Subject: Stay collar for aerial masts

Hello,

We sell aerial hardware to TV and radio installers. We need a guy collar: a fitting that goes round a tubular mast and holds three stay wires, evenly spaced. We expect to sell 30,000 a year. It is a cheap item, sold loose in a bag, and price decides the sale.

Our customers' masts are plain round tubes of 25 to 40 mm outside diameter, and one collar should suit them all. The aerial is often already up, so the collar must go on without lifting anything off the mast, and the tube may not be drilled. Often only 30 mm of bare tube is free along the mast. The installer is on a ladder with two ordinary spanners and no torque wrench. He needs a way to tell when it is tight, and few loose pieces to drop.

The stay wire is 2 to 4 mm thick and must not chafe at the collar. The anchors are typically 3 m out from the mast and 5 m below the collar. A gust can pull a stay to 500 N. The collar must not slide down the tube, and nothing on it should stay bent from that pull.

It lives on a roof in all weathers. Rust in the first winters brings returns. Any fastener should be replaceable from a normal metric stock.

Our works has presses, saws, tube benders, welding and a packing bench. We buy castings, mouldings, turned parts, surface treatment and standard hardware from the usual suppliers.

Please send us a proposal.

Regards,
Purchasing

---

**What the wires ask of the collar**

1. **Stay loads.** Anchors 3 m out and 5 m down put the wire 59° below the horizontal. A 500 N pull is then 500 × sin 59° = 429 N down the mast and 500 × cos 59° = 258 N outward.
2. **Load along the mast.** Wind slackens the stay on the lee side, so at most two pull hard: 2 × 429 = 860 N. All three at full pull give 1290 N, which I keep as the extreme case.
3. **Grip.** The tube may not be drilled, so friction carries all of this. I assume a factor of 0.15.

**A ring that opens under the aerial**

4. **Three like brackets, bolted into a ring.** Each has a long lug for a wire, a saddle for the mast and a short flange. Each lug is bolted to the next bracket's flange, so the three lugs stand 120° apart.
   - A closed ring with set screws loses because it must pass over the top of the mast.
   - Two half clamps cannot share three lugs equally, so they need two different pressings. With the same saddles, each joint would also travel 16 mm between the smallest and largest mast, against 13.8 mm here.
5. **The lug stands on edge.** The strip is 20 mm wide and 3 mm thick, with its width along the mast. From the eye, 60 mm from the axis, to the start of the lug's bend at 16 mm is a 44 mm lever. The bending moment is 429 × 44 = 18.9 N·m. On edge the section modulus is 3 × 20²/6 = 200 mm³, which gives 94 MPa, or 99 MPa with the outward pull. Laid flat, the modulus is 30 mm³ and the stress 630 MPa, far past the 235 MPa yield of S235 steel.

**One saddle for 25 to 40 mm**

6. **A shallow V.** An arc fits one tube only. Made for 40 mm, it touches a 25 mm mast along one line and can rock; made for 25 mm, it bears on a 40 mm mast with its ends. The V's flanks each lean 19.5°. A mast touches them at radius × tan 19.5° from the V's point: 4.4 mm for the smallest and 7.1 mm for the largest. The shorter flank is flat from 4.2 to 7.7 mm, so every mast lands on flat steel. The root radius of 12 mm is just under the smallest mast's 12.5 mm.
7. **Unequal bends.** The lug bends by 53° at 13 mm from the axis, the flange by 46° at 16 mm. This centres the V, so that its flanks stand equally far from the axis within about 0.2 mm over the whole range.
8. **Room to pull in.** With the ring shut, the flanks stand about 10.9 mm from the axis. Each joint is then still open by 1.73 × (12.5 − 10.9)/0.94 = 3 mm on a 25 mm mast, and by 16.7 mm on a 40 mm mast.

**Tight enough without a torque wrench**

9. **Hoop tension needed.** A tension T in the ring presses the six flanks on the tube with 3 × 1.73 T/cos 19.5° = 5.5 T in all. To hold 860 N, T must be 860/(0.15 × 5.5) = 1040 N.
10. **The strip alone cannot carry that.** Its full plastic moment is 20 × 3²/4 × 235 = 10.6 N·m. With the bolt 12 mm from the lug's bend, it folds at 880 N at most. Strip of 4 mm would reach 1570 N at most, and takes a third more steel in a cheap product.
11. **So the flange props the joint.** It runs on to 42 mm from the axis, 14 mm beyond the bolt. As the nut is tightened, lug and flange fold toward each other until the flange's tip bears on the lug. The installer sees this, then gives a third of a turn more. I estimate 2500 N a bolt at that point, from 3 to 5 N·m on the spanner. On a 25 mm mast, where the joint has little room to fold, 2500 N takes about a turn more.

**Bolts that reach and lean**

12. **M6 x 30, threaded to the head (ISO 4017).** The 40 mm mast needs 16.7 mm of gap, 6 mm of strip and 5.2 mm of nut: 27.9 mm. A 25 mm bolt is too short. A part-threaded M6 x 30 has only 18 mm of thread, so its nut would stop about 12 mm from the head, and the 25 mm mast needs it at 9 mm.
13. **Class 8.8.** The leaning strips load head and nut on their inner edges and bend the shank, by an estimated 10 to 12 N·m. An 8.8 shank bears about 13 N·m and a 4.8 shank about 7. That is too close for an estimate: the bending must be worked out together with the bolt's tension, and a thicker bolt chosen if 8.8 falls short.
14. **7 mm holes.** They let a strip lean 15° on its bolt; 6.6 mm holes would jam at 10°.

**An eye that spares the wire**

15. The eye is 7 mm across, for wire up to 4 mm. Its burr side opens to 8 mm with a 90° countersink, and the other side is rounded to 0.4 mm, like the strip's edges. The eye's mouth begins 14 mm beyond the flange's end, which leaves room for the loop.

**Making 90,000 brackets a year**

- **Bracket:** mild steel S235, from coil slit to the finished 20 mm. A progressive die pierces the three holes, parts the blank and forms it. Laser and press brake would mean 270,000 separate bends a year.
- **What the die asks:** one thickness throughout, inside bend radii of at least 3 mm, and holes clear of the bends. The nearest hole edge is 6 mm from a bend, two thicknesses.
- **Lug tip:** its radius of 10.5 mm is slightly more than half the strip's width, so the cut meets the edges at a definite angle and a small sideways shift leaves no nick.
- **Edges and finish:** tumbled, then barrel plated with zinc and yellow passivated. Plating after forming covers the cut edges, and the open shape drains.
- **Bought:** three M6 x 30 bolts and three M6 nuts (ISO 4032), plated alike, and a bag printed with the turns to give after the flange tips touch, for each mast size. The bag isn't in the model yet.

**Assembly**

1. Stand one bracket on its edge, set the second against it, lug to flange, and close the ring with the third.
2. Push each bolt through from the lug's side.
3. Run on the nuts until they seat, and put the collar in its printed bag.
4. On the roof, take out one bolt and back off the other two nuts. Wrap the collar round the mast, refit the bolt and point the lugs at the anchors. Tighten the nuts in turn until the flange tips touch the lugs, give each the turns printed on the bag for that mast, then fit the stays.

**Check against the brief**

- **Masts of 25 to 40 mm:** met for fit. On 40 mm, 2 mm of bolt shows past the nut, and the bolt reaches the edges of its holes just as the flange tips touch. This leaves nothing for tolerances, so the lean has still to be worked out with them, and the holes enlarged if the bolt can jam first.
- **Fitted below the aerial, no drilling:** met; the ring parts at any joint.
- **30 mm of free tube:** met, 20 mm.
- **Two spanners, a sign of tightness, few loose pieces:** met, except for the sign on the smallest masts. The touching tips are the sign, and one bolt and one nut come loose. On a 25 mm mast the tips touch too early, and the installer must know to give about a turn more. Stopping before the tips touch lets the lugs rock in gusts and the collar creep down. Turning on until the joint shuts bends the bolts. A collar left loose by the early sign can slacken the stays and bring the mast down, so the bag is printed with the turns to give after the tips touch, for each mast size. Tightening tests have still to find those turns, and no collar is released without them.
- **Three stays, evenly spaced:** met; all lugs lean the same way.
- **Wire of 2 to 4 mm, no chafing:** the wire fits, with 3 mm to spare at 4 mm. Chafing is to be tested.
- **No sliding:** to be tested. I estimate a grip of 1300 N on a 25 mm mast and 1650 N on 40 mm, against 860 N in a gust. With all three stays at full pull, the 25 mm mast has no margin.
- **Nothing stays bent at 500 N:** missed in part. The stay alone puts 99 MPa in the straight lug, and the bending from bolt and flange tip has yet to be added. Tightening has already taken the lug's bend past yield, and I expect the first gusts to settle the eye by about 0.3 mm. The bolts may also take a slight set. I know no cheap cure, since the joint closes by folding the strip, so I ask Purchasing before release: is this small set acceptable?
- **No early rust:** to be tested.
- **Standard metric fasteners:** met.
- **Low price:** not costed; tool, steel, plating and hardware need prices before release. One press tool makes all three brackets, and the rest is standard hardware and a printed bag.

The strip keeps the shape that tightening gives it, so a used collar suits only masts of the same size. I accept that in exchange for thin strip. If Purchasing can't accept the small set from gusts, the joint must be changed to close without folding the strip.

design.py (build123d, millimetres) builds the pieces and their assembly, and ends with product, the parts list, where each made piece names the folder of its shop programs. Its other words: bodies: what moves as one, the first standing still; joints: a tree, each at 0 in the pose drawn; after: joints that move first; holds_by: the pair that keeps a setting, or hand, or load; stops: copies that meet at the end of a range; loops: pins that close a linkage; order: each copy with the way it comes from, and how far; show: about six seconds of the product at work; stands: false if it is held, hung or bolted down; mounted: what a wall, door or bench holds; comes_out: pulls right out; along: threaded on before the wire is fixed; part_of: the larger machine; yearly: how many are made in a year; spec: the ratings, loads, sizes and flows of such a product.

FILE: design.py
"""Three-way guy collar for antenna masts of 25 to 40 mm: three like brackets, bolted into a ring."""
from math import cos, isclose, radians, sin

from build123d import *


# Strip
THICK = 3
WIDTH = 20
EDGE_R = 0.4
FINISH = "#bfa845 zinc steel"  # yellow passivated

# Arms, measured outward from the mast's axis
ARM_ANGLE = 120
BOLT_AT = 28
FLANGE_END = 42
EYE_AT = 60
TIP_AT = 71
SIDE_STEP = 1  # lug and flange meet this far beside the axis

TIP_R = 10.5
EYE_D = 7
EYE_MOUTH_D = 8  # spares the stay wire
BOLT_HOLE_D = 7  # ISO 273 coarse for M6: the strip can lean 15 degrees on its bolt

# Saddle: a V with a round root, between two outward bends that are staggered along the arms
LUG_BEND_AT = 13
FLANGE_BEND_AT = 16
LUG_BEND = 53
FLANGE_BEND = 46  # flatter than the lug's, which centres the V so that both flanks bear on the mast
BEND_R = THICK  # the tightest that this strip bears
SADDLE_R = 12

# ISO 4017 bolt and ISO 4032 nut
THREAD_D = 6
BOLT_CLASS = "8.8"  # with a class 8 nut; on a mast both bear on their inner edges and load the shank in bending
PITCH = 1
BOLT_LENGTH = 30
FLATS = 10
HEAD_HEIGHT = 4
NUT_HEIGHT = 5.2
CHAMFER = 0.6

# In use. The nuts are done up in turn until each flange's tip bears on its lug, and on to 2500 N a bolt (3 to 5 N m).
# That sets the strip to its mast for good and props each joint. At a friction of 0.15 the saddles then hold from 1300 N
# along a 25 mm mast to 1650 N along a 40 mm one. Wind pulls two stays at most, 860 N along the mast.
OPENING = BOLT_LENGTH - 2 * THICK - NUT_HEIGHT - CHAMFER  # widest gap with the whole nut on the thread
STAY_PULL = 500  # newtons on each stay
STAY_SLOPE = 59  # from the plane of the collar


def toward(angle):
    return Vector(cos(radians(angle)), sin(radians(angle)))


def on_lug(at):
    return Vector(SIDE_STEP, at)


def on_flange(at):
    return on_lug(at).rotate(Axis.Z, -ARM_ANGLE)


LUG_FLANK = Axis(on_lug(LUG_BEND_AT), toward(LUG_BEND - 90))
FLANGE_FLANK = Axis(on_flange(FLANGE_BEND_AT), toward(270 - ARM_ANGLE - FLANGE_BEND))
ROOT = LUG_FLANK.intersect(FLANGE_FLANK)


def make_bracket():
    """The lug runs along +Y. Z is the axis of the ring when it is bolted shut."""
    lug_face = Plane(origin=on_lug(0), x_dir=toward(90), z_dir=toward(180))
    flange_face = Plane(origin=on_flange(0), x_dir=toward(90 - ARM_ANGLE), z_dir=toward(-ARM_ANGLE))
    with BuildPart() as bracket:
        # Lug, saddle and flange
        with BuildSketch():
            with BuildLine():
                FilletPolyline(on_lug(TIP_AT), on_lug(LUG_BEND_AT), ROOT, on_flange(FLANGE_BEND_AT), on_flange(FLANGE_END),
                               radius=(BEND_R + THICK, SADDLE_R, BEND_R + THICK))
                offset(amount=THICK, side=Side.LEFT)
            make_face()
        extrude(amount=WIDTH / 2, both=True)
        # Round tip
        with BuildSketch(lug_face):
            with Locations((TIP_AT - TIP_R, 0)):
                Rectangle(2 * TIP_R, WIDTH, align=(Align.MIN, Align.CENTER))
                Circle(TIP_R, mode=Mode.SUBTRACT)
        extrude(amount=-THICK, mode=Mode.SUBTRACT)
        # Rounded edges along both faces
        lengthwise = bracket.edges().filter_by(Axis.Z, reverse=True)
        fillet([edge for edge in lengthwise if not isclose(edge.length, THICK)], EDGE_R)
        # Eye: countersunk on the burr side, rolled over on the other
        with Locations(lug_face * Pos(EYE_AT, 0)):
            CounterSinkHole(EYE_D / 2, EYE_MOUTH_D / 2, THICK, counter_sink_angle=90)
        fillet(bracket.edges(Select.LAST).sort_by(Axis.X)[-1], EDGE_R)
        # Bolt holes
        with Locations(lug_face * Pos(BOLT_AT, 0), flange_face * Pos(BOLT_AT, 0)):
            Hole(BOLT_HOLE_D / 2, THICK)
    return bracket.part


def hexagon(height):
    """A hexagon on z = 0, its corners turned off at both faces."""
    corner = FLATS / 2 / cos(radians(30))
    with BuildPart() as prism:
        with BuildSketch(Plane.XZ):
            Polygon((0, 0), (FLATS / 2, 0), (corner, CHAMFER), (corner, height - CHAMFER),
                    (FLATS / 2, height), (0, height), align=None)
        revolve(axis=Axis.Z)
        with BuildSketch():
            RegularPolygon(FLATS / 2, 6, major_radius=False)
        extrude(amount=height, mode=Mode.INTERSECT)
    return prism.part


def make_bolt():
    with BuildPart() as bolt:
        add(hexagon(HEAD_HEIGHT))
        with BuildSketch():
            Circle(THREAD_D / 2)
        extrude(amount=-BOLT_LENGTH)
        chamfer(bolt.edges().sort_by(Axis.Z)[0], CHAMFER)
    return bolt.part


def make_nut():
    with BuildPart() as nut:
        add(hexagon(NUT_HEIGHT))
        Hole(THREAD_D / 2)
    return nut.part


# Each arm has its own frame: y outward, x along its bolt toward the head, x = 0 where lug and flange meet.
AXIS_HEIGHT = -Vector(SIDE_STEP + THICK, TIP_AT).rotate(Axis.Z, -ARM_ANGLE).Y
ARMS = {k: Pos(0, 0, AXIS_HEIGHT) * Rot(90, 0, (k - 2) * ARM_ANGLE) * Pos(SIDE_STEP, 0) for k in (1, 2, 3)}
HEAD_SEAT = Pos(THICK, BOLT_AT) * Rot(0, 90, 0)
NUT_SEAT = Pos(-THICK, BOLT_AT) * Rot(0, -90, 30)

if __name__ == "__main__":
    bracket, bolt, nut = make_bracket(), make_bolt(), make_nut()
    assembly = Compound(children=[
        *[arm * Pos(-SIDE_STEP, 0) * bracket for arm in ARMS.values()],  # Bracket
        *[arm * HEAD_SEAT * bolt for arm in ARMS.values()],  # Bolt
        *[arm * NUT_SEAT * nut for arm in ARMS.values()],  # Nut
    ])

FRAMES = {k: Plane(arm) for k, arm in ARMS.items()}
BOLT_LINES = {k: {"at": (ARMS[k] * NUT_SEAT).position, "axis": -FRAMES[k].x_dir} for k in ARMS}  # head to tip
NUT_OFF = 360 * (BOLT_LENGTH - 2 * THICK) / PITCH
NUTS_BACK = {f"nut {k}": 360 * OPENING / PITCH for k in ARMS}

product = {
    "name": "Mast guy collar",
    "yearly": 30000,
    "pieces": {
        "Bracket": {"folder": "bracket", "material": "mild steel S235", "finish": FINISH},
        "Bolt": {"bought": f"ISO4017 M{THREAD_D}x{BOLT_LENGTH} {BOLT_CLASS}", "finish": FINISH},
        "Nut": {"bought": f"ISO4032 M{THREAD_D}", "finish": FINISH},
    },
    "bodies": {f"{piece.lower()} {k}": [f"{piece}-{k}"] for piece in ("Bracket", "Bolt", "Nut") for k in ARMS},
    "joints": [
        *[{"name": f"bolt {k}", "type": "hinge", "on": f"bracket {k}", "moves": f"bolt {k}", **BOLT_LINES[k]} for k in ARMS],
        *[{"name": f"nut {k}", "type": "screw", "on": f"bolt {k}", "moves": f"nut {k}", **BOLT_LINES[k], "pitch": PITCH,
           "range": [0, NUT_OFF], "comes_out": True, "holds_by": [f"Nut-{k}", f"Bolt-{k}"]} for k in ARMS],
        # The mast holds the gaps open against the nuts; without it they fall shut.
        *[{"name": f"gap {k}", "type": "slide", "on": f"bracket {k}", "moves": f"bracket {k + 1}", **BOLT_LINES[k],
           "range": [0, OPENING], "after": NUTS_BACK, "holds_by": "load"} for k in (1, 2)],
    ],
    # The third bolt closes the ring, so the three gaps open alike.
    "loops": [{"type": "slot", "between": ["bracket 1", "bolt 3"], "at": BOLT_LINES[3]["at"], "axis": FRAMES[3].z_dir,
               "along": BOLT_LINES[3]["axis"]}],
    "stops": [{"joint": "gap 1", "at": 0, "between": ["Bracket-2", "Bracket-1"]},
              {"joint": "gap 1", "at": OPENING, "between": ["Bracket-2", "Nut-1"]}],
    "order": [
        {"put": ["Bracket-1"]},
        *[{"put": [f"Bracket-{k}"], "from": FRAMES[k].y_dir + FRAMES[k - 1].y_dir, "travel": 40} for k in (2, 3)],
        *[{"put": [f"Bolt-{k}"], "from": -BOLT_LINES[k]["axis"], "travel": BOLT_LENGTH} for k in ARMS],
        *[{"put": [f"Nut-{k}"], "from": BOLT_LINES[k]["axis"], "travel": BOLT_LENGTH} for k in ARMS],
    ],
    "show": [
        {"move": NUTS_BACK, "seconds": 2},
        {"move": {"gap 1": OPENING}, "seconds": 1},
        {"move": dict.fromkeys(["gap 1", *NUTS_BACK], 0), "seconds": 3},
    ],
    "part_of": "guyed antenna mast",
    "stands": False,
    "mounted": ["Bracket-1"],
    "spec": {
        "size": [None, WIDTH, None],
        "grams": 155,
        # All three stays at their full pull: 1290 N along the mast
        "loads": [{"on": f"Bracket-{k}", "newtons": STAY_PULL, "at": (ARMS[k] * Pos(THICK / 2, EYE_AT)).position,
                   "way": FRAMES[k].y_dir * cos(radians(STAY_SLOPE)) - FRAMES[k].z_dir * sin(radians(STAY_SLOPE))}
                  for k in ARMS],
    },
}
